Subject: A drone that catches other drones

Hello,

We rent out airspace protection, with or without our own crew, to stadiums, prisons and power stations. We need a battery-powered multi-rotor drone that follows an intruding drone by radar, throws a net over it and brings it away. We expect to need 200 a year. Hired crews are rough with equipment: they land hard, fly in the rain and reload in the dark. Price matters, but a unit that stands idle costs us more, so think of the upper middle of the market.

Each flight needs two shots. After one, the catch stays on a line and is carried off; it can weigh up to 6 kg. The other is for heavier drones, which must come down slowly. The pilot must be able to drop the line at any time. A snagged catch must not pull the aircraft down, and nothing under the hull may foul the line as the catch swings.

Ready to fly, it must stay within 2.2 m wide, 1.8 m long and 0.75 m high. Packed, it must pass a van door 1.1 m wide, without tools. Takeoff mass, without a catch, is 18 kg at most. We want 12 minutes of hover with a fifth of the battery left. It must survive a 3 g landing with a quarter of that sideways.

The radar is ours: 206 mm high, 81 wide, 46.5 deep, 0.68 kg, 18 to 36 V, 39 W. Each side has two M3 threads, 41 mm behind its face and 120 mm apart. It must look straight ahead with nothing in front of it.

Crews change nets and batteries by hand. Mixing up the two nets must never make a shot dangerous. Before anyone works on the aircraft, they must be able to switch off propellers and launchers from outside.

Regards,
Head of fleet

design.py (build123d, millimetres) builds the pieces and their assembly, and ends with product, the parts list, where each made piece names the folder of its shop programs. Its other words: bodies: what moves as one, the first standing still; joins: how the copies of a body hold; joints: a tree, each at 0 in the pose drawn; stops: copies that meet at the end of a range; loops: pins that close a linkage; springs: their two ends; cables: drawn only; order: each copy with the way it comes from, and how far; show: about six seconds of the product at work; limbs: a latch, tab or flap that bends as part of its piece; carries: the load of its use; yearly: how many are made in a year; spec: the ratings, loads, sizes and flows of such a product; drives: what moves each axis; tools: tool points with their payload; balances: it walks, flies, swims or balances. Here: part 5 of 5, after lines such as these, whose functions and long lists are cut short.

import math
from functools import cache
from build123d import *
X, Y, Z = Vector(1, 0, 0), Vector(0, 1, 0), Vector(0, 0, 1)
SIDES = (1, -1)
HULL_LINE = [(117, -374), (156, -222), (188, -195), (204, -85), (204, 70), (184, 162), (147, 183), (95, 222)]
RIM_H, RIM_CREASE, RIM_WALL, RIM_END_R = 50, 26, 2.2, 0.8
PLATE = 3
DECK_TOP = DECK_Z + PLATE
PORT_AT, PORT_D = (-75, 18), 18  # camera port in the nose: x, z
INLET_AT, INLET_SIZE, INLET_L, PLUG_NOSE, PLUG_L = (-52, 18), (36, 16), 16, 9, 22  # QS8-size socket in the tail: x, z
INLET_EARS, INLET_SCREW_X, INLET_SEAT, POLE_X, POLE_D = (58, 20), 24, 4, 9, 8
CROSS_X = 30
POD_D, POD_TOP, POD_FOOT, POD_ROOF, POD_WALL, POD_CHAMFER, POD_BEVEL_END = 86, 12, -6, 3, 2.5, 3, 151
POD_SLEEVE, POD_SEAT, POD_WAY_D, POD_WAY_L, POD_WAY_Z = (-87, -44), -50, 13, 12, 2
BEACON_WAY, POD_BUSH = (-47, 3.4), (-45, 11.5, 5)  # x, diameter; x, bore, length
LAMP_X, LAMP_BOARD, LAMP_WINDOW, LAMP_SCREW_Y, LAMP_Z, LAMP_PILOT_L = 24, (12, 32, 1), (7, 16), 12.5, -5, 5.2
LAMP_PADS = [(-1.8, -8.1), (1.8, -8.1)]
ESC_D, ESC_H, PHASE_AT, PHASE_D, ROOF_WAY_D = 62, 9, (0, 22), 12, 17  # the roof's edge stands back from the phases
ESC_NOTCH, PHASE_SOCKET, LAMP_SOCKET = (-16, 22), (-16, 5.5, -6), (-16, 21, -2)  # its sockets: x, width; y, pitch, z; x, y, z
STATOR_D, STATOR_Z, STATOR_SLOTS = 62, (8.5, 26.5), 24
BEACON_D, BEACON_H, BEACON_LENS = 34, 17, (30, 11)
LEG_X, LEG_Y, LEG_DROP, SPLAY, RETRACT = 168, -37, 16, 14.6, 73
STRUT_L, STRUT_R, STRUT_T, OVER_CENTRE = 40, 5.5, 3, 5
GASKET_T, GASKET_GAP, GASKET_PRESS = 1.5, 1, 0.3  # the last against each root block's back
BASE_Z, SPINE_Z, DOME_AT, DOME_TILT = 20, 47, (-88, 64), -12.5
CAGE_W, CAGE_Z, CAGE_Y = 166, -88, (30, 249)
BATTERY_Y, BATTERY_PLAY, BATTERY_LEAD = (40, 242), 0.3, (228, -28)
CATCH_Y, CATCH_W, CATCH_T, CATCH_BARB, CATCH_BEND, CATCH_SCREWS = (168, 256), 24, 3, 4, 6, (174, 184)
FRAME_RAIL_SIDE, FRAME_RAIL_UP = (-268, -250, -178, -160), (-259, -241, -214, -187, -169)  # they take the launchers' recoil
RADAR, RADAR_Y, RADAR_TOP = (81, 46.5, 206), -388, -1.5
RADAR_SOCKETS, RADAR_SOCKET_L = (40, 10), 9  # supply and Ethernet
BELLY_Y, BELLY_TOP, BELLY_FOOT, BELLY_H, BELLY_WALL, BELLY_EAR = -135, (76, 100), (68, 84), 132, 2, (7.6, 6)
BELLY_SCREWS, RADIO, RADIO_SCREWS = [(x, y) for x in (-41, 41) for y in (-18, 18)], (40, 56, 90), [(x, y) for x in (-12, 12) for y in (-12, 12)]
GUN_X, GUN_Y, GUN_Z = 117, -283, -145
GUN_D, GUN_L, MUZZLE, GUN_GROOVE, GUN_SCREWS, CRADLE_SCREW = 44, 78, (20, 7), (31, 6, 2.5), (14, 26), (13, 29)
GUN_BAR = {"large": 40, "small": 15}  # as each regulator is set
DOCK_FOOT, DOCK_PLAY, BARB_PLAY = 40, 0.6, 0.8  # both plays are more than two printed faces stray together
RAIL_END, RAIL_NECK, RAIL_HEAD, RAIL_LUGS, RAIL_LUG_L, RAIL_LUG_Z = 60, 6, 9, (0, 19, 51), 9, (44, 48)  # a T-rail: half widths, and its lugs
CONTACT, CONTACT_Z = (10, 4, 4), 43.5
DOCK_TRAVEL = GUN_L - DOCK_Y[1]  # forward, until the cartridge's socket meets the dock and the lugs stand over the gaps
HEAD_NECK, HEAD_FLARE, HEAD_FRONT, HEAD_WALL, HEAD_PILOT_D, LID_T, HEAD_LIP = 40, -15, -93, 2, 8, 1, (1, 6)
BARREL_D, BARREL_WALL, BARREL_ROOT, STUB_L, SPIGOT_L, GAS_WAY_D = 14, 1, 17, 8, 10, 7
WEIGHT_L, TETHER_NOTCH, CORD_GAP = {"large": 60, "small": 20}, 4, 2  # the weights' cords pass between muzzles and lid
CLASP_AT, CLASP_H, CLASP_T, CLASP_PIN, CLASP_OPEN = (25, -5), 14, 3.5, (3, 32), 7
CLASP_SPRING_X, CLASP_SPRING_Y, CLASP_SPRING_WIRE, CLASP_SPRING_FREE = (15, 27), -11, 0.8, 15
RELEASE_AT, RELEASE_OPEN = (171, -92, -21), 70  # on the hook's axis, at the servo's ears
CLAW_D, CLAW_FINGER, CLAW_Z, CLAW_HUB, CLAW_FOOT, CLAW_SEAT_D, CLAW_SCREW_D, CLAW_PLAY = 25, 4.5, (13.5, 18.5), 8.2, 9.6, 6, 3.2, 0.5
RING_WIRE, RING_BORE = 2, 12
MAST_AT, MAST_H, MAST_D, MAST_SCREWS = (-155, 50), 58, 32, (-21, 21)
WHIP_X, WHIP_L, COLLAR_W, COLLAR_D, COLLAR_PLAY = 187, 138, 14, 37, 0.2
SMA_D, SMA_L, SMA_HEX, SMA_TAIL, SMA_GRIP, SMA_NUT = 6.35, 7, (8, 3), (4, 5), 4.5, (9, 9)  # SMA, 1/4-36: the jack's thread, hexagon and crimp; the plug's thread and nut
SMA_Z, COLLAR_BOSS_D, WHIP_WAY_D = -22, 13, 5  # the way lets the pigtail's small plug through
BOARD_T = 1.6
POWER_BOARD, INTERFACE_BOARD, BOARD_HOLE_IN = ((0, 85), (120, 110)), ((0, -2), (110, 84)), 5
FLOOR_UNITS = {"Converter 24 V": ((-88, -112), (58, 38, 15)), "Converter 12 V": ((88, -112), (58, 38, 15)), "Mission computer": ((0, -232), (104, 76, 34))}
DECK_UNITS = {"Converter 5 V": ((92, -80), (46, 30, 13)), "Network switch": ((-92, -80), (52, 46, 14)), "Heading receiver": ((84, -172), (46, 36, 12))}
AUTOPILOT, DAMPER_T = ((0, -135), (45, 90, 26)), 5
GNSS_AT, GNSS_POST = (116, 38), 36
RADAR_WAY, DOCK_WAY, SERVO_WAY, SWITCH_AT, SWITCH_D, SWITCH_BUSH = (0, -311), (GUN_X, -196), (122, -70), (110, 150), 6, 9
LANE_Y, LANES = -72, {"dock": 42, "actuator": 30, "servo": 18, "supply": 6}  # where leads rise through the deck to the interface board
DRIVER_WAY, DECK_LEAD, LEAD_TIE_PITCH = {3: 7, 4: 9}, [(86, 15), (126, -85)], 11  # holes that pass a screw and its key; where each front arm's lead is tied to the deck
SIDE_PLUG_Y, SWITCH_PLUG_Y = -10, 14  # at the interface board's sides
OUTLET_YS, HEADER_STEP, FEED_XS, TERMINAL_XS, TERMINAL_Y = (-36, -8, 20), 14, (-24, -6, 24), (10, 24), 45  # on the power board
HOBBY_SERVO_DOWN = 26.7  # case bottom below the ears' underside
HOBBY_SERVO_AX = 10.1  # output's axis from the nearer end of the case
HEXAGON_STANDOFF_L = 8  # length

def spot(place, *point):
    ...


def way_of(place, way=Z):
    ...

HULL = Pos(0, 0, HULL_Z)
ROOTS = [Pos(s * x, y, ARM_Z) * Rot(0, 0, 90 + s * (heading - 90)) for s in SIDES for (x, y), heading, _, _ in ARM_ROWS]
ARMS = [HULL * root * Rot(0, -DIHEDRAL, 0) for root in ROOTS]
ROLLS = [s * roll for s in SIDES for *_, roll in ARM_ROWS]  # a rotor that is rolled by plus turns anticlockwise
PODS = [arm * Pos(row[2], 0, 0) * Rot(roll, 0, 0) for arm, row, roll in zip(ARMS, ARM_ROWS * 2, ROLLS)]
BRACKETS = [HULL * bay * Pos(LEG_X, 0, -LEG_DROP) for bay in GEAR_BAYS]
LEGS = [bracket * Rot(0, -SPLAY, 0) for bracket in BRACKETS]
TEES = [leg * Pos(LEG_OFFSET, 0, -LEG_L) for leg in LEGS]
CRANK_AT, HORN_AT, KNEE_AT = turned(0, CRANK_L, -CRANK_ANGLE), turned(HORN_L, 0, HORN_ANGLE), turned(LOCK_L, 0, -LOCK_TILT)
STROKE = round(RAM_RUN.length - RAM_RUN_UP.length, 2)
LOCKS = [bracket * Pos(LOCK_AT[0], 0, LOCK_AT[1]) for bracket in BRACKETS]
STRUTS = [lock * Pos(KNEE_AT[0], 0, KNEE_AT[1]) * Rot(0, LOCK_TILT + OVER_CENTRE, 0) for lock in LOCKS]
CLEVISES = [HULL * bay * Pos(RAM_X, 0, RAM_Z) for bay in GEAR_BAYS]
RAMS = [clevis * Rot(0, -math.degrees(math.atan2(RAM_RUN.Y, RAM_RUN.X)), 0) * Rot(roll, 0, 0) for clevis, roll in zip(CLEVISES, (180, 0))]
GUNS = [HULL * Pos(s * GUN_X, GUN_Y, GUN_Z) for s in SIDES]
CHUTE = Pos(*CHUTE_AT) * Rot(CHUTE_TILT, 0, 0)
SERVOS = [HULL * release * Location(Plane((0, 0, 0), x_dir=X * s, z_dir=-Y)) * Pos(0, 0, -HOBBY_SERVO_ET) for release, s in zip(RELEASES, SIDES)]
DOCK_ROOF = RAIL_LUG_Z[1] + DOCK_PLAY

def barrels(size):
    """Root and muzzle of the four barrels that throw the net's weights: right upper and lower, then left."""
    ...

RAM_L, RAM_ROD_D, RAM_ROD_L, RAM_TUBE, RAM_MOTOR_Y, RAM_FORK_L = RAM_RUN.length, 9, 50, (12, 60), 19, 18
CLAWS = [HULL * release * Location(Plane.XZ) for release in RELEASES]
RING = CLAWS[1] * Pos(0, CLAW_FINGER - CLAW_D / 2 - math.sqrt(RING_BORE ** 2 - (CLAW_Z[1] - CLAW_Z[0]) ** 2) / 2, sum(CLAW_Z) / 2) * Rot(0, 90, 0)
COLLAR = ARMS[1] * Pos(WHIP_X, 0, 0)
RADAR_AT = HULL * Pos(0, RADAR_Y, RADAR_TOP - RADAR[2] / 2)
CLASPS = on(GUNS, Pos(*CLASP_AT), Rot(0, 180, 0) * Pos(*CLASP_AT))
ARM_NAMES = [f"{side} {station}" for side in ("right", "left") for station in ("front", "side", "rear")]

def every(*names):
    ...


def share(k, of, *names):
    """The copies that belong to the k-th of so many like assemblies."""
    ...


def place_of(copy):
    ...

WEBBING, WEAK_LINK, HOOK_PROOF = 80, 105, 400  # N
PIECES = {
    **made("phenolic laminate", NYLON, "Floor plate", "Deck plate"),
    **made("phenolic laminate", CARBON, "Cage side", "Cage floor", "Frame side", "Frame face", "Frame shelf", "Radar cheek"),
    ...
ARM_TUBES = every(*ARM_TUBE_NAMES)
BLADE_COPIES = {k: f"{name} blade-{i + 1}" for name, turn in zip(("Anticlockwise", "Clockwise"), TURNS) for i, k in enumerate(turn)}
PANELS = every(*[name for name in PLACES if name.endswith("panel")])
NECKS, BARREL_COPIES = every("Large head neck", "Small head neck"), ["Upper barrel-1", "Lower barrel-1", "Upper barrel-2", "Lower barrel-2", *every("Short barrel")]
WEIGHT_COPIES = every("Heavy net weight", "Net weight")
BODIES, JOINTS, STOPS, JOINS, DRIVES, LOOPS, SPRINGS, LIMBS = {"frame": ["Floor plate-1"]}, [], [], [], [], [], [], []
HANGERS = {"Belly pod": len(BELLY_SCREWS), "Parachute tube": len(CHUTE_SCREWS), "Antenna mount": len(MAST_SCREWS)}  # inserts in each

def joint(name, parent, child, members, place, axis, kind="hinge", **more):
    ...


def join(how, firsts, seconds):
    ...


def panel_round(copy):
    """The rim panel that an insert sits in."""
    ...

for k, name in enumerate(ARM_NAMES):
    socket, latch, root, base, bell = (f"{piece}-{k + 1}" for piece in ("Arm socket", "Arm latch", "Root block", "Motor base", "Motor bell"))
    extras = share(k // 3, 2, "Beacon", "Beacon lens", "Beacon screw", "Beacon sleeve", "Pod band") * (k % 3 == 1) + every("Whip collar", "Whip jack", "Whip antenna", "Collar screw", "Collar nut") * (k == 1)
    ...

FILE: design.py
# A landing at 3 g with a quarter of that sideways puts 2.2 kN into the strut and 0.3 kN on its stop. The actuator only breaks the knee and lifts the leg.
for k, name in enumerate(("right", "left")):
    case, rod, lever = f"Leg actuator-{k + 1}", f"Actuator rod-{k + 1}", f"Lock lever-{k + 1}"
    joint(f"{name} retract", "frame", f"{name} leg", share(k, 2, "Leg knuckle", "Leg bush", "Knuckle pin", "Knuckle screw", "Leg tube", "Skid tee", "Tee pin", "Tee screw", "Skid tube", "Skid cap"), BRACKETS[k], -Y)
    joint(f"{name} down-lock", "frame", f"{name} lock lever", [lever, f"Horn pin-{k + 1}"], LOCKS[k], Y)
    joint(f"{name} knee", f"{name} lock lever", f"{name} strut", share(k, 2, "Strut link", "Strut pin", "Strut clip"), STRUTS[k], -Y)
    joint(f"{name} actuator swing", "frame", f"{name} actuator", [case], CLEVISES[k], Y)
    joint(f"{name} retract stroke", f"{name} actuator", f"{name} rod", [rod], RAMS[k], -X, "slide", range=[0, STROKE], lifted=True)
    LOOPS += [{"between": [f"{name} rod", f"{name} lock lever"], "at": spot(LOCKS[k], HORN_AT[0], 0, HORN_AT[1]), "axis": Y}, {"between": [f"{name} strut", f"{name} leg"], "at": spot(STRUTS[k], STRUT_L, 0, 0), "axis": Y}]
    STOPS.append({"joint": f"{name} retract stroke", "at": 0, "between": [lever, f"Leg bracket-{k + 1}"]})
    DRIVES.append({"joint": f"{name} retract stroke", "by": [case, rod], "rated": 200, "peak": 300, "speed": 4.8, "brake": True})  # the brake is its self-locking screw
    # Only the ring rubs on the claw, at a radius of 8 and a friction of 0.4: that takes 0.19 N m with the catch, 0.34 at the weak link's load and 1.28 at the proof load.
    joint(f"{name} release", "frame", f"{name} claw", share(k, 2, "Release claw", "Servo output", "Claw bearing inner ring", "Claw washer", "Claw screw"), CLAWS[k], -Z, range=[0, RELEASE_OPEN])
    DRIVES.append({"joint": f"{name} release", "by": [f"Release servo-{k + 1}", f"Servo output-{k + 1}"], "rated": 0.5, "peak": 1.55, "speed": 290, "brake": False})  # at 5.3 V

# The large head's weights leave at 41 and 47 m/s and take the net along at 18 m/s, or 14 once it drags the parachute; the small net goes at 16 m/s. The recoil is 1450 and 640 N.
# With its barrels blocked, 40 bar push a head off its muzzle with 1280 N, which the two barbs take.
for k, size in enumerate(("large", "small")):
    body, clasps = f"Launcher body-{k + 1}", [f"{size} head clasp {i + 1}" for i in range(2)]
    head = every(*[f"{size.capitalize()} {piece}" for piece in ("head neck", "head shell", "head lid", "net")]) + BARREL_COPIES[4 * k:4 * k + 4] + WEIGHT_COPIES[4 * k:4 * k + 4] + share(k, 2, "Clasp pin", "Clasp spring")
    joint(f"{size} head slide", "frame", f"{size} head", head, GUNS[k], -Y, "slide", range=[0, 50], comes_out=True, after={f"{rocker} swing": CLASP_OPEN for rocker in clasps}, holds_by=[f"Head clasp-{2 * k + 1}", body])
    STOPS.append({"joint": JOINTS[-1]["name"], "at": 0, "between": [NECKS[k], body]})
    for i, (rocker, s) in enumerate(zip(clasps, SIDES), 2 * k):
        joint(f"{rocker} swing", f"{size} head", rocker, [f"Head clasp-{i + 1}"], CLASPS[i], -Z, range=[0, CLASP_OPEN])
        STOPS += [{"joint": JOINTS[-1]["name"], "at": at, "between": [f"Head clasp-{i + 1}", copy]} for at, copy in ((0, body), (CLASP_OPEN, NECKS[k]))]
        SPRINGS.append({"copy": f"Clasp spring-{i + 1}", **{end: [link, spot(GUNS[k], s * x, CLASP_SPRING_Y, 0)] for end, link, x in zip(("from", "to"), (f"{size} head", rocker), CLASP_SPRING_X)}})

joint("tether drop", "frame", "tether ring", ["Tether ring-1"], CLAWS[1] * Pos(0, 0, sum(CLAW_Z) / 2), -Y, "slide", range=[0, RING_BORE], comes_out=True, after={"left release": RELEASE_OPEN}, holds_by=["Release claw-2", "Tether ring-1"])
joint("battery slide", "frame", "battery", every("Battery", "Battery button"), HULL * Pos(0, BATTERY_Y[0], CAGE_Z / 2), Y, "slide", range=[0, 212], comes_out=True, after={"battery catch": CATCH_BEND}, holds_by=["Battery catch-1", "Battery-1"])
LIMBS.append({"name": "battery catch", "of": "Battery catch-1", "box": [[-CATCH_W, CATCH_SCREWS[1] + 6, -10], [CATCH_W, CATCH_Y[1] + 6, 10]],
              "at": spot(HULL, 0, CATCH_SCREWS[1] + 6, CAGE_Z - CATCH_T / 2), "axis": -X, "range": [0, CATCH_BEND]})
join("press", every("Hinge bush"), every("Arm socket"))
join("press", every("Leg bush"), every("Leg knuckle"))
join("clamp", every("Leg knuckle"), every("Leg tube"))
join("clamp", every("Skid tee"), every("Leg tube"))
join("clamp", every("Skid tee"), every("Skid tube"))
join("clamp", ["Whip collar-1"], [ARM_TUBES[1]])
join("press", every("Skid cap"), every("Skid tube"))
join("glue", every("Clasp pin"), NECKS)
join("glue", every("Nut plate"), every("Canopy"))
join("glue", every("Cable bush"), every("Root block"))
join("glue", every("Pod bush"), every("Motor pod"))
join("glue", every("Beacon sleeve"), every("Motor pod")[1::3])
join("snap", every("Parachute lid"), every("Parachute tube"))
# The knurled inserts are melted in with a hot tip
join("press", every("Dock insert"), every("Right dock", "Left dock"))
join("press", every("Hanger insert"), [f"{name}-1" for name, count in HANGERS.items() for _ in range(count)])
join("press", every("Rim insert"), [panel_round(copy) for copy in every("Rim insert")])
join("press", every("Battery plug"), every("Power inlet"))  # a keyed plug, held by its sprung contacts and pulled by hand
join("snap", every("Right cradle", "Left cradle"), every("Right dock", "Left dock"))
join("snap", every("Large grommet", "Small grommet"), every("Floor plate"))
join("press", every("Horn pin"), every("Lock lever"))
join("press", every("Knuckle pin", "Tee pin"), every("Leg knuckle", "Skid tee"))
join("press", every("Claw bearing outer ring"), every("Right release housing", "Left release housing"))
join("press", WEIGHT_COPIES, BARREL_COPIES)
join("press", every("Pod band"), ARM_TUBES[1::3])  # shrunk on
join("rests", every("Root dam"), every("Deck plate"))
join("glue", BARREL_COPIES, NECKS)
join("glue", every("Large head shell", "Small head shell"), NECKS)
join("glue", every("Lamp lens"), every("Pod cover"))
join("glue", every("Large head lid", "Small head lid"), every("Large head shell", "Small head shell"))  # tacked with four dabs, which the weights break as they leave
join("glue", every("Dock contacts", "Cradle contacts"), every("Right dock", "Left dock", "Right cradle", "Left cradle"))
join("glue", every("Antenna cap", "Satellite antenna", "Right ridge strip", "Left ridge strip"), every("Canopy"))
join("glue", every("Damper pad", "Autopilot"), every("Deck plate", "Damper pad"))
join("glue", every("Camera", "Antenna jack", "Whip jack"), every("Left nose panel", "Antenna mount", "Whip collar"))


def put(names, way=None, travel=40):
    """Each copy comes from that way, or along its own z: copies that come alike share a step."""
    steps = {}
    for copy in names:
        steps.setdefault(tuple(round(v, 4) + 0.0 for v in way or way_of(place_of(copy))), []).append(copy)
    return [{"put": together, "from": direction, "travel": travel} for direction, together in steps.items()]


def in_turn(names, way=None, travel=40):
    return [step for copy in names for step in put([copy], way, travel)]


def slid_in(clip_copies):
    return [step for copy in clip_copies for step in put([copy], way_of(place_of(copy), -X), 12)]


def pinned(name, number, travel):
    return put([f"{name} pin-{number}"], travel=travel) + slid_in([f"{name} clip-{number}"])


def group(name, steps, way, travel=150):
    return [{"group": name, "steps": steps}, {"put": [f"@{name}"], "from": way, "travel": travel}]


def arm_steps(k):
    def own(*names):
        return share(k, 6, *names)

    along, up = way_of(ARMS[k], X), way_of(PODS[k])
    beacon = put(share(k // 3, 2, "Beacon", "Beacon lens"), -up) + put(share(k // 3, 2, "Beacon screw")) if k % 3 == 1 else []
    cover = put(own("Pod cover")) + put(own("Lamp lens"), -up) + put(own("Lamp board"), up) + put(own("Lamp screw")) + beacon
    pod = put(own("Motor pod")) + put(own("Pod bush"), -along, 70) + put(share(k // 3, 2, "Beacon sleeve") * (k % 3 == 1), -up) + put(own("Motor base", "Motor stator", "Motor bearing", "Motor bell"), up) + put(own("Motor controller"), -up) + put(own("Motor screw"))
    pod += group(f"{ARM_NAMES[k]} cover", cover, -up, 40) + put(own("Cover screw"))
    whip = put(["Whip collar-1"], along, 400) + in_turn(every("Whip jack", "Whip antenna"), -way_of(COLLAR)) + in_turn(every("Collar screw", "Collar nut")) if k == 1 else []
    band = put(share(k // 3, 2, "Pod band") * (k % 3 == 1), along, 80)
    steps = put(own("Arm socket")) + put(own("Hinge bush")) + put(own("Latch spring")) + put(own("Arm latch")) + pinned("Latch", k + 1, 40)
    steps += put([ARM_TUBES[k]], along, 80) + in_turn(own("Cross screw", "Cross nut"), travel=50) + put(own("Socket screw")) + whip + band + group(f"{ARM_NAMES[k]} pod", pod, along, 80) + put(own("Pod key screw")) + put(own("Pod screw"))
    arm = [{"group": f"{ARM_NAMES[k]} arm", "steps": steps}, {"put": [f"@{ARM_NAMES[k]} arm"], "path": [way_of(ARMS[k]) * 5, along * 60]}]
    return arm + pinned("Hinge", k + 1, 50)


def propeller_steps(k):
    washers, up = share(k, 6, "Blade washer"), way_of(PODS[k])
    steps = put(share(k, 6, "Propeller hub")) + put(washers[::2]) + put([BLADE_COPIES[2 * k], BLADE_COPIES[2 * k + 1]]) + put(washers[1::2]) + put(share(k, 6, "Wave washer"))
    return group(f"{ARM_NAMES[k]} propeller", steps + put(share(k, 6, "Hub cap")) + put(share(k, 6, "Pivot screw")), up, 40) + put(share(k, 6, "Hub screw"))


def bracket_steps(k):
    def own(*names):
        return share(k, 2, *names)

    lock = put(own("Lock lever")) + put(own("Leg actuator", "Actuator rod"), way_of(RAMS[k], -X)) + put(own("Horn pin")) + put(own("Strut link"), way_of(STRUTS[k], X)) + pinned("Strut", 2 * k + 1, 30)
    return group(f"bracket {k + 1}", lock + put(own("Leg bracket"), Z, 80) + pinned("Hinge", 7 + k, 50), Vector(-0.6 * SIDES[k], 0, 0.8), 60)


def knuckle_steps(k):
    knuckle = group(f"knuckle {k + 1}", put(share(k, 2, "Leg knuckle")) + put(share(k, 2, "Leg bush")), X * SIDES[k], 60)
    return pinned("Latch", 7 + k, 24) + knuckle + pinned("Leg", k + 1, 50) + pinned("Strut", 2 * k + 2, 30)


def leg_steps(k):
    def own(*names):
        return share(k, 2, *names)

    up = way_of(LEGS[k])
    skid = put(own("Skid tee")) + put(own("Skid tube"), Y, 400) + put(own("Skid cap")) + put(own("Leg tube"), up) + put(own("Tee pin")) + put(own("Tee screw"))
    return group(f"leg {k + 1}", skid, -up, 60) + put(own("Knuckle pin")) + put(own("Knuckle screw"))


def launcher_steps(k):
    def own(*names):
        return share(k, 2, *names)

    side, size = ("Right", "Left")[k], ("Large", "Small")[k]
    gun = put([f"{side} cradle-1"]) + put(own("Cradle contacts"), Y) + put(own("Launcher body", "Launcher valve", "Cartridge socket", "Gas cartridge"), -Z, 80) + put(own("Cradle screw"))
    gun += put(own("Cradle side screw")) + put(own("Muzzle seal"))
    head = put([NECKS[k]]) + put(own("Clasp spring")) + put([f"{size} head shell-1"], -Y, 30)
    head += [step for copy in BARREL_COPIES[4 * k:4 * k + 4] + WEIGHT_COPIES[4 * k:4 * k + 4] for step in put([copy], way_of(place_of(copy), X), 110)] + put([f"{size} net-1"], -Y, 80) + put([f"{size} head lid-1"])
    clasps = [{"put": [copy], "path": [Y * 0.25, way_of(place_of(copy), X) * 30]} for copy in own("Head clasp")] + put(own("Clasp pin"), Z, 34)
    return [{"group": f"{side} launcher", "steps": gun + group(f"{size} head", head, -Y, 80) + clasps},
            {"put": [f"@{side} launcher"], "path": [Y * -DOCK_TRAVEL, Z * (DOCK_FOOT - DOCK_ROOF), X * (80 * SIDES[k]), Z * -60]}]


def release_steps(k):
    claw = {"put": [f"Release claw-{k + 1}"], "turn": {"at": CLAWS[k].position, "axis": Y, "angle": RELEASE_OPEN}, "from": Y, "travel": 30}
    housing = put([f"{('Right', 'Left')[k]} release housing-1"]) + put(["Tether ring-1"] * k, -Z, 20) + [claw] + put(share(k, 2, "Claw bearing inner ring", "Claw bearing outer ring"))
    housing += put(share(k, 2, "Release servo", "Servo output"), Y) + put(share(k, 2, "Claw washer")) + put(share(k, 2, "Servo screw", "Claw screw"))
    return group(f"release {k + 1}", housing, -Z, 60) + put(share(k, 2, "Release screw", "Tie post")) + put(share(k, 2, "Tie screw"), travel=60)


def panel_steps(panel):
    inlet = put(["Power inlet-1"], -Y) + put(every("Inlet screw")) if panel == PANELS[-1] else []
    return group(panel[:-2].lower(), put([panel]) + put([copy for copy in every("Rim insert") if panel_round(copy) == panel], travel=10) + inlet, Z, 70)


HANGER_INSERTS, DOCKS = every("Hanger insert"), every("Right dock", "Left dock")
FRAME_TOP_SCREWS, FRAME_BEAM_SCREWS = ([copy for k in range(2) for copy in share(k, 2, "Frame side screw")[part]] for part in (slice(len(FRAME_RAIL_SIDE)), slice(len(FRAME_RAIL_SIDE), None)))
ORDER = [
    *put(["Floor plate-1"]), *bracket_steps(0), *bracket_steps(1), *put(every("Root block", "Actuator post")),
    *put(every("Cable bush")), *put(every("Floor screw")), *put(every("Large grommet", "Small grommet", "Arming switch"), Z), *put(every("Switch nut")), *knuckle_steps(0), *knuckle_steps(1),
    *put(every("Standoff")[:4] + every(*FLOOR_UNITS)), *put(every("Standoff screw")[:4] + every("Floor unit screw")),
    *[step for panel in PANELS for step in panel_steps(panel)], *put(every("Rim screw")), *put(every("Lip screw"), travel=12), *put(["Camera-1"], -Y),
    *put(every("Cage top rail", "Frame rail", "Radar rail"), -Z), *put(every("Frame rib")), *put(every("Rail screw", "Rib screw")),
    *group("belly", put(["Belly pod-1"]) + put(HANGER_INSERTS[:4]) + put(["Radio-1"], Z, 140) + put(every("Radio screw", "Belly screw")), -Z, 60), *release_steps(0), *release_steps(1),
    *group("parachute", put(["Parachute tube-1"]) + put(HANGER_INSERTS[4:8]) + in_turn(every("Parachute", "Parachute lid"), -way_of(CHUTE), 140), -Z, 60),
    *group("mast", put(["Antenna mount-1"]) + put(HANGER_INSERTS[8:]) + in_turn(every("Antenna jack", "Link antenna"), -Z), -Z, 60), *put(every("Hanger screw")),
    *put(["Power board-1"]), *put(every("Board screw")[:4]),
    *group("deck", put(["Deck plate-1"]) + put(every("Eye post", "Antenna post", "Damper pad", *DECK_UNITS) + every("Standoff")[4:]) + put(every("Eye post screw", "Deck unit screw") + every("Standoff screw")[4:])
           + put(every("Autopilot", "Heading antenna")), Z, 80), *put(every("Deck screw")),  # the leads that run under the deck are laid before it
    *put(every("Interface board", "Root dam")), *put(every("Board screw")[4:]), *put(["Canopy gasket-1"]),
    *group("cage", put(["Cage floor-1"]) + put(every("Cage bottom rail", "Battery stop")) + put(every("Cage floor screw")) + put(every("Tail bumper", "Battery catch"), -Z) + put(every("Bumper screw"))
           + put(every("Catch screw")) + put(every("Catch nut")) + put(["Cage side-1"], X) + put(["Cage side-2"], -X) + put(every("Cage side screw")[4:6] + every("Cage side screw")[10:]), -Z, 60),
    *put(every("Cage side screw")[:4] + every("Cage side screw")[6:10]),
    *group("frame", put(["Frame shelf-1"]) + put(every("Frame beam")) + put(every("Shelf screw")) + put(["Frame side-1"], X) + put(["Frame side-2"], -X) + put(FRAME_BEAM_SCREWS)
           + [step for k, s in enumerate(SIDES) for step in group(f"dock {k + 1}", put([DOCKS[k]]) + put(share(k, 2, "Dock insert")) + [{"put": share(k, 2, "Dock contacts"), "path": [Y * -12, Z * -30]}], X * s, 40)] + put(every("Dock screw")), -Z, 60),
    *put(FRAME_TOP_SCREWS), *put(["Frame face-1"], -Z, 120), *put(every("Frame face screw")),
    *put(every("Radar cheek"), -Y, 80), *put(every("Radar", "Radar upper window", "Radar lower window"), -Y, 60), *put(every("Radar screw")),
    *[step for k in range(6) for step in arm_steps(k)],  # the arms are plugged in before the canopy goes on
    *group("canopy", put(["Canopy-1"]) + put(every("Nut plate"), -Z) + put(every("Hatch gasket", "Satellite antenna")) + put(["Hatch-1"]) + put(every("Hatch screw"))
           + put(every("Right ridge strip", "Left ridge strip")) + put(["Antenna cap-1"]), Z, 100), *put(every("Canopy screw", "Eye bolt")),
    *leg_steps(0), *leg_steps(1), *[step for k in range(6) for step in propeller_steps(k)],
    *launcher_steps(0), *launcher_steps(1), *put(BODIES["battery"], Y, 220), *put(["Battery plug-1"], Y)]


def via(body, place, *points):
    return [(body, spot(place, *p)) for p in points]


def hull(*points, side=1):
    return via("frame", HULL, *[(side * x, y, z) for x, y, z in points])


def cable(d, finish, corners, bend=6):
    """A lead along straight runs; each corner is rounded to so many diameters, or as far as its runs allow."""
    runs = [b - a for (_, a), (_, b) in zip(corners, corners[1:])]
    turns = [0, *[math.tan(math.radians(a.get_angle(b)) / 2) for a, b in zip(runs, runs[1:])], 0]
    through = [[*corners[0], runs[0].normalized()]]
    for k in range(1, len(runs)):
        body, p = corners[k]
        reach = turns[k] * min(bend * d, *[0.95 * runs[i].length / (turns[i] + turns[i + 1]) for i in (k - 1, k)])
        through += [[body, p + run.normalized() * (reach * s), run.normalized()] for run, s in ((runs[k - 1], -1), (runs[k], 1))]
    return {"d": d, "finish": finish, "through": [*through, [*corners[-1], runs[-1].normalized()]]}


def bight(d, finish, points, *ways):
    """A slack line that hangs free in one curve; ways: how it leaves one end and enters the other."""
    line = Edge.make_spline([p for _, p in points], list(ways), scale=False)
    return {"d": d, "finish": finish, "through": [[points[0 if k < 8 else -1][0], line @ u, line % u] for k in range(17) for u in [(k / 16) ** 1.5]]}


def lane(name, side, z):
    """Up through the deck and into the interface board's front edge."""
    return hull((LANES[name], LANE_Y, z), (LANES[name], LANE_Y, PLUG_Z), (LANES[name], INTERFACE_FRONT, PLUG_Z), side=side)


def arm_lead(k, signal):
    """From the power board's edge through root block, socket and tube to the controller. The dog-leg inside the hull is the fold's slack.
    The front arms' leads run in the open, over the deck and down through a window behind their root blocks; their cable ties are left out"""
    (_, y), (w, _) = POWER_BOARD
    y, lift, arm = y + OUTLET_YS[k % 3] + HEADER_STEP * signal, 4.5 * signal, f"{ARM_NAMES[k]} arm"
    (near, near_y), (far, far_y), over = *DECK_LEAD, DECK_TOP + 5
    inside = ([(near, y, OUTLET_Z - 6.5 * signal), (near, y, over), (near, near_y - 15, over), (far, far_y + 45, over), (far, far_y - 22 - 2 * signal, over + 2)], [(104, y, 12), (104, 3, 16)], [(88, y, 17), (88, 58, 30), (126, 58, 30)])[k % 3]
    start = hull((w / 2, y, OUTLET_Z - 2 * signal), *[(u, v, z + lift) for u, v, z in inside], side=SIDES[k // 3]) + via("frame", HULL * ROOTS[k], ((-88, -65, -70)[k % 3], 0, lift - 9))
    pod = via(arm, PODS[k], (POD_SLEEVE[0], 0, 1 + lift), (POD_BUSH[0], 0, 1 + lift), (ESC_NOTCH[0], 0, 3.2 + lift))
    return start + via(arm, ARMS[k], (CROSS_X + 20, 0, lift - 9.5), (120, 0, lift + 1.5)) + pod


# Rails
#   44.4 V, 50 A in hover, 183 A at full power: battery with its own protection and 200 A fuse, 200 A plug and inlet, four 8 AWG wires, power board
#   44.4 V, 30 A peak each: six XT60 outlets with a 40 A fuse each, twin 14 AWG through each arm, motor controller, three plugged phases to the stator
#   24 V, 1.7 A: fused feed, converter, radar
#   12 V, 6 A: fused feed, converter; computer, radio and interface board, where its logic, the network switch, the leg actuators and each valve have a fuse
#   5.3 V, 1 A: fused feed, the twin converter's first output, autopilot alone, which feeds both satellite receivers
#   5.3 V, 5 A: its second output, interface board; each servo and the autopilot's spare inlet have a fuse. Each motor controller feeds its lamp and beacon.
# Signals
#   Motor controllers: CAN pair and enable line beside each power lead, through the power board to the interface board. They report their current, sense the rotor by its windings and brake electrically.
#   Leg actuators: an H-bridge each on the interface board, whose current limit seats the down-lock; motor and potentiometer share a five-core lead.
#   Servos: pulse outputs of the interface board. Valves: a low-side switch each, through the dock's spring pins.
#   Radar, radio and computer meet at the network switch; the camera goes to the computer; both radio antennas have a coaxial lead, and the whip screws on to a jack under its collar, whose pigtail plugs into the radio's lead inside the hull.
#   Both heading antennas go to the heading receiver, and that and the satellite antenna to the autopilot.
# Stop
#   The rotors run only while a loop is closed: 5.1 V from the power board, through the link, the right arming switch at "armed" and back to the controllers' enable line, which is pulled low.
#   So "safe", a loose plug or a cut lead stops them. The loop's plugs latch, its cores are doubled, and it is fed from the battery itself, so one bad core, a converter or a payload fuse can't.
#   The right switch also cuts the H-bridges, and the left one the valves. The radio's motor cut grounds the enable line, and the interface board reads that line back. The main plug breaks the 44.4 V.
SHEATH, RED, GREY, TETHER = "black rubber", "red rubber", "grey plastic", "#8c2020 plastic"
OUTLET_Z, PLUG_Z = PLATE + HEXAGON_STANDOFF_L + BOARD_T + 4, DECK_TOP + HEXAGON_STANDOFF_L + BOARD_T + 4
POWER_FRONT, (INTERFACE_FRONT, INTERFACE_REAR) = POWER_BOARD[0][1] - POWER_BOARD[1][1] / 2, (INTERFACE_BOARD[0][1] - s * INTERFACE_BOARD[1][1] / 2 for s in SIDES)
RADIO_TOP, RECEIVER_TOP = PLATE - BELLY_H + RADIO[2], DECK_TOP + DECK_UNITS["Heading receiver"][1][2]
HEADING_LEAD = [(GNSS_AT[0] - 16, GNSS_AT[1], DECK_TOP + GNSS_POST), (GNSS_AT[0] - 16, GNSS_AT[1], 68), (62, -20, 68)]
CABLES = [
    cable(4, RED, hull((FEED_XS[0], POWER_FRONT, OUTLET_Z - 1), (FEED_XS[0], 16, OUTLET_Z - 1), (FEED_XS[0], -4, 9), (FEED_XS[0], -110, 9), (-59, -110, 9))),  # to the 24 V converter
    cable(4, RED, hull((FEED_XS[2], POWER_FRONT, OUTLET_Z - 1), (FEED_XS[2], 16, OUTLET_Z - 1), (FEED_XS[2], -4, 9), (FEED_XS[2], -110, 9), (59, -110, 9))),  # to the 12 V converter
    cable(4, RED, hull((FEED_XS[1], POWER_FRONT, OUTLET_Z - 1), (FEED_XS[1], 4, 16), (-17, -18, 14), (-17, -54, 14), (-8, LANE_Y - 7, 16), (-8, LANE_Y - 7, 50), (20, LANE_Y - 11, 50), (69, LANE_Y - 11, 50))),  # to the 5 V converter
    cable(4, RED, hull((76, -65, 50), (76, SIDE_PLUG_Y, PLUG_Z), (55, SIDE_PLUG_Y, PLUG_Z))),  # 5 V to the interface board

    cable(3, RED, hull((69, -91, 52), (46, -91, 52), (36, -100, 54), (AUTOPILOT[1][0] / 2, -100, 54))),  # 5 V to the autopilot
    cable(4, RED, hull((88, -93, 10), (88, -78, 10), (54, -78, 16), (30, -92, 18), (LANES["supply"], -92, 20)) + lane("supply", 1, 26)),  # 12 V to the interface board
    cable(3, RED, hull((-55, SIDE_PLUG_Y, PLUG_Z), (-76, SIDE_PLUG_Y, PLUG_Z), (-76, -57, 50))),  # 12 V to the network switch
    cable(4, RED, hull((88, -131, 10), (88, -165, 10), (30, -165, 12), (30, -194, 12))),  # 12 V to the computer
    cable(3, RED, hull((59, -124, 14), (4, BELLY_Y, 16), (4, BELLY_Y, RADIO_TOP))),  # 12 V to the radio
    cable(4, SHEATH, hull((-88, -131, 10), (-88, -150, 10), (-62, -185, 10), (-62, RADAR_WAY[1] - 3, 16), (0, RADAR_WAY[1] - 3, 16), (0, RADAR_WAY[1] - 3, RADAR_TOP - RADAR[2] / 2 + RADAR_SOCKETS[0]))
          + via("frame", RADAR_AT, (0, RADAR[1] + RADAR_SOCKET_L, RADAR_SOCKETS[0]))),  # 24 V to the radar
    cable(4, GREY, hull((-104, -103, 50), (-104, -125, 50), (-30, -215, 50), (0, RADAR_WAY[1] + 3, 50), (0, RADAR_WAY[1] + 3, RADAR_TOP - RADAR[2] / 2 + RADAR_SOCKETS[1]))
          + via("frame", RADAR_AT, (0, RADAR[1] + RADAR_SOCKET_L, RADAR_SOCKETS[1]))),  # Ethernet to the radar
    cable(4, GREY, hull((-92, -103, 50), (-92, -122, 50), (-44, -170, 56), (-44, -170, 22), (-44, -194, 22))),  # Ethernet to the computer
    cable(3, GREY, hull((-80, -103, 50), (-80, -118, 50), (-34, -148, 54), (-34, -148, 24), (0, BELLY_Y - 4, 24), (0, BELLY_Y - 4, RADIO_TOP))),  # Ethernet to the radio
    cable(3, GREY, hull((AUTOPILOT[1][0] / 2, -164, 55), (38, -164, 55), (38, -164, 28), (38, -194, 28))),  # autopilot to the computer
    cable(3, GREY, hull((PORT_AT[0], -343.5, PORT_AT[1]), (PORT_AT[0], -295, 26), (-30, -295, 26), (-30, -270, 26))),  # camera
    cable(3, GREY, hull((-6, INTERFACE_FRONT, PLUG_Z), (-6, AUTOPILOT[0][1] + AUTOPILOT[1][1] / 2, PLUG_Z))),  # interface board to the autopilot
    cable(4, GREY, hull((0, INTERFACE_REAR, PLUG_Z), (*POWER_BOARD[0], PLUG_Z), (*POWER_BOARD[0], OUTLET_Z))),  # the link: CAN, arming loop and battery voltage to the power board
    cable(3, GREY, hull(*[(x, DOME_AT[0] + y, z) for x, y, z in ((0, 0, RIM_H + GASKET_GAP + DOME_AT[1]), (0, 0, 94), (42, 0, 92), (42, 30, 88), (-44, 30, 84), (-44, -47, 70), (-19.5, -47, 70))])),  # satellite antenna, with a loop for lifting the canopy
    cable(2.5, SHEATH, hull(*HEADING_LEAD, (62, -140, 68), (75, -166, 68), (75, -166, RECEIVER_TOP))),  # right heading antenna
    cable(2.5, SHEATH, hull(*HEADING_LEAD, (62, -178, 68), (-75, -178, 68), (-75, -178, RECEIVER_TOP), side=-1)),  # left heading antenna
    cable(4, GREY, hull((61, -173, 50), (AUTOPILOT[1][0] / 2, -173, 54))),  # heading receiver to the autopilot: supply and CAN, four cores
    cable(2.5, SHEATH, hull((-4, BELLY_Y + 1, RADIO_TOP), (-4, BELLY_Y + 1, 14), (-14, -90, 6), (-14, 5, 5), (-125, 5, 5), (*MAST_AT, 14), (*MAST_AT, PLATE + 6 - MAST_H))),  # link antenna
    cable(1.8, SHEATH, hull((0, BELLY_Y + 4, RADIO_TOP), (0, BELLY_Y + 4, 12), (14, -90, 6), (14, 5, 4.5), (100, 5, 4.5), (140, 10, 10)) + via("frame", HULL * ROOTS[1], (-40, 6.5, -9))
          + via("right side arm", ARMS[1], (CROSS_X + 20, 6, -8), (110, 6, -8), (WHIP_X - 30, 0, -6), (WHIP_X, 0, -6), (WHIP_X, 0, SMA_Z + SMA_HEX[1] + SMA_TAIL[1]))),  # whip antenna
    bight(1.5, TETHER, via("large head", GUNS[0], (0, HEAD_FRONT + 2, -93), (0, HEAD_FRONT + 7, -103), (3, -35, -121), (16, 45, -117), (46, 170, -62)) + via("frame", HULL * CHUTE, (0, 0, 0)), -Z, way_of(CHUTE)),
    bight(1.5, TETHER, via("small head", GUNS[1], (0, HEAD_FRONT + 2, -46), (0, HEAD_FRONT + 7, -55), (-4, -45, -65), (-18, 32, -47), (-42, 135, 20)) + via("tether ring", RING, (0, -RING_BORE / 2 - RING_WIRE, 0)), -Z, Z)]
for k, (name, s) in enumerate(zip(("right", "left"), SIDES)):
    x, lead_y, lead_z = INLET_AT[0] + POLE_X * s, BATTERY_LEAD[0], BATTERY_LEAD[1] - 5 * s
    outside = [(x, HULL_LINE[-1][1] + PLUG_L, INLET_AT[1]), (-66 + 8 * s, 276 + 2 * s, 14 - 2 * s), (-112, 280, -13 - 6 * s), (-118, 250, lead_z + 2.5), (BATTERY_PLAY - CAGE_W / 2, lead_y, lead_z)]
    for t, terminal in zip(SIDES, [(s * along, POWER_BOARD[0][1] + TERMINAL_Y) for along in TERMINAL_XS[::-s]]):  # inlet to the power board
        start = x + 3.5 * t
        CABLES.append(cable(6, (RED, SHEATH)[k], hull((start, HULL_LINE[-1][1] - INLET_L, INLET_AT[1]), (start, 190 + 3 * s + 1.5 * t, INLET_AT[1]), (terminal[0], 150, 22), (*terminal, 22))))
    CABLES += [
        bight(9, SHEATH, hull(*outside), Y, X),  # battery lead; it is unplugged and leaves with the battery
        cable(3.5, SHEATH, via(f"{name} actuator", RAMS[k], (10, RAM_MOTOR_Y, 0)) + hull((19, LEG_Y - RAM_MOTOR_Y, 27), side=s) + lane("actuator", s, 36)),
        cable(2.5, SHEATH, via("frame", SERVOS[k], (HOBBY_SERVO_AX, 0, 4 - HOBBY_SERVO_DOWN)) + hull((191, -67, -21), (191, -68, -9), (*SERVO_WAY, -9), (*SERVO_WAY, 28), (100, -86, 28), (LANES["servo"], -86, 28), side=s) + lane("servo", s, 32), 3.5),
        cable(3, SHEATH, via("frame", GUNS[k], (0, RAIL_END + CONTACT[1], CONTACT_Z)) + hull((*DOCK_WAY, GUN_Z + CONTACT_Z), (*DOCK_WAY, 30), (112, -166, 30), (52, -150, 30), (52, -130, 20), side=s) + lane("dock", s, 20)),
        cable(1.5, SHEATH, via("frame", GUNS[k], (0, RAIL_END - 2, CONTACT_Z - 2), (0, RAIL_END - 1, 36), (0, 68, 36), (-8 * s, GUN_L + 6, 34), (-8 * s, GUN_L + 6, 22))),  # valve
        cable((4, 3)[k], SHEATH, hull((*SWITCH_AT, 18), (*SWITCH_AT, 34), (98, 112, 34), (98, 112, PLUG_Z), (98, SWITCH_PLUG_Y, PLUG_Z), (INTERFACE_BOARD[1][0] / 2, SWITCH_PLUG_Y, PLUG_Z), side=s)),  # arming switch
        *[cable(1.1, SHEATH, via(f"{name} side arm", PODS[3 * k + 1] * Pos(0, 0.6 * core, 0), (-BEACON_D / 2, 0, -23), (BEACON_WAY[0], 0, -27), (BEACON_WAY[0], 0, -2.2), (-37, 0, -2.2), (-27, -10, -7), (-22, -15, 0)), 4)
          for core in SIDES]]  # beacon
for k, name in enumerate(ARM_NAMES):
    (socket_y, pitch, socket_z), lamp_top = PHASE_SOCKET, LAMP_Z + LAMP_BOARD[2]
    CABLES += [cable(6, SHEATH, arm_lead(k, False)), cable(2.5, GREY, arm_lead(k, True), 14)]
    CABLES += [cable(2.5, SHEATH, via(f"{name} arm", PODS[k], (3 * i, PHASE_AT[1], POD_TOP + STATOR_Z[0]), (3 * i, PHASE_AT[1], socket_z), (pitch * i, socket_y, socket_z)), 3.2) for i in (-1, 0, 1)]  # phases
    CABLES += [cable(1, core, via(f"{name} arm", PODS[k], Vector(LAMP_SOCKET) + Y * (x / 3), (0, 30 + x / 3, -2), (LAMP_X - x, 19, -0.7), (LAMP_X - x, y, -0.7), (LAMP_X - x, y, lamp_top)))
               for core, (x, y) in zip((SHEATH, RED), LAMP_PADS)]  # lamp, long enough to plug in with the cover off
for size, gun in zip(("large", "small"), GUNS):
    for root, muzzle in barrels(size):  # from each weight to its corner of the net
        way = (muzzle - root).normalized()
        mouth = muzzle + way * (CORD_GAP / 2 / way.Y)
        CABLES.append(cable(1, "white fabric", via(f"{size} head", gun, root + way * (STUB_L + SPIGOT_L + 1 + WEIGHT_L[size]), mouth, mouth - X * math.copysign(BARREL_D - 3, mouth.X)), 3.5))
ROTOR_TURNS = [{f"{name} rotor": turns * 360 * math.copysign(1, roll) for name, roll in zip(ARM_NAMES, ROLLS)} for turns in range(1, 14)]
product = {
    "name": "Net-capture hexacopter",
    "yearly": 200,
    "pieces": PIECES,
    "bodies": BODIES,
    "joins": JOINS,
    "joints": JOINTS,
    "stops": STOPS,
    "loops": LOOPS,
    "springs": SPRINGS,
    "limbs": LIMBS,
    "drives": DRIVES,
    "tools": [{"on": f"Release claw-{k + 1}", "at": claw.position, "payload_kg": 6} for k, claw in enumerate(CLAWS)],
    "carries": [{"on": ["Tether ring-1"], "newtons": HOOK_PROOF}],  # the hook's proof load
    "balances": True,
    "cables": CABLES,
    "order": ORDER,
    "show": [
        {"move": ROTOR_TURNS[1], "seconds": 1, "steady": True},
        {"move": ROTOR_TURNS[5] | {"right retract stroke": STROKE, "left retract stroke": STROKE}, "seconds": 2, "steady": True},
        {"move": ROTOR_TURNS[7] | {"right release": RELEASE_OPEN, "left release": RELEASE_OPEN}, "seconds": 1, "steady": True},
        {"move": ROTOR_TURNS[11] | {"right retract stroke": 0, "left retract stroke": 0, "right release": 0, "left release": 0}, "seconds": 2, "steady": True}],
    "spec": {"grams": 18000, "volts": 44.4, "watts": 2200,
             "loads": [*[{"on": f"Skid tee-{k + 1}", "newtons": 273, "way": [0.24 * s, 0, 0.97], "at": tee.position} for k, (tee, s) in enumerate(zip(TEES, SIDES))],  # a landing at 3 g with drift
                       *[{"in": neck, "bar": bar} for neck, bar in zip(NECKS, GUN_BAR.values())],
                       *[{"on": f"Launcher body-{k + 1}", "newtons": recoil, "way": Y, "at": gun.position} for k, (gun, recoil) in enumerate(zip(GUNS, (1450, 640)))]]}}
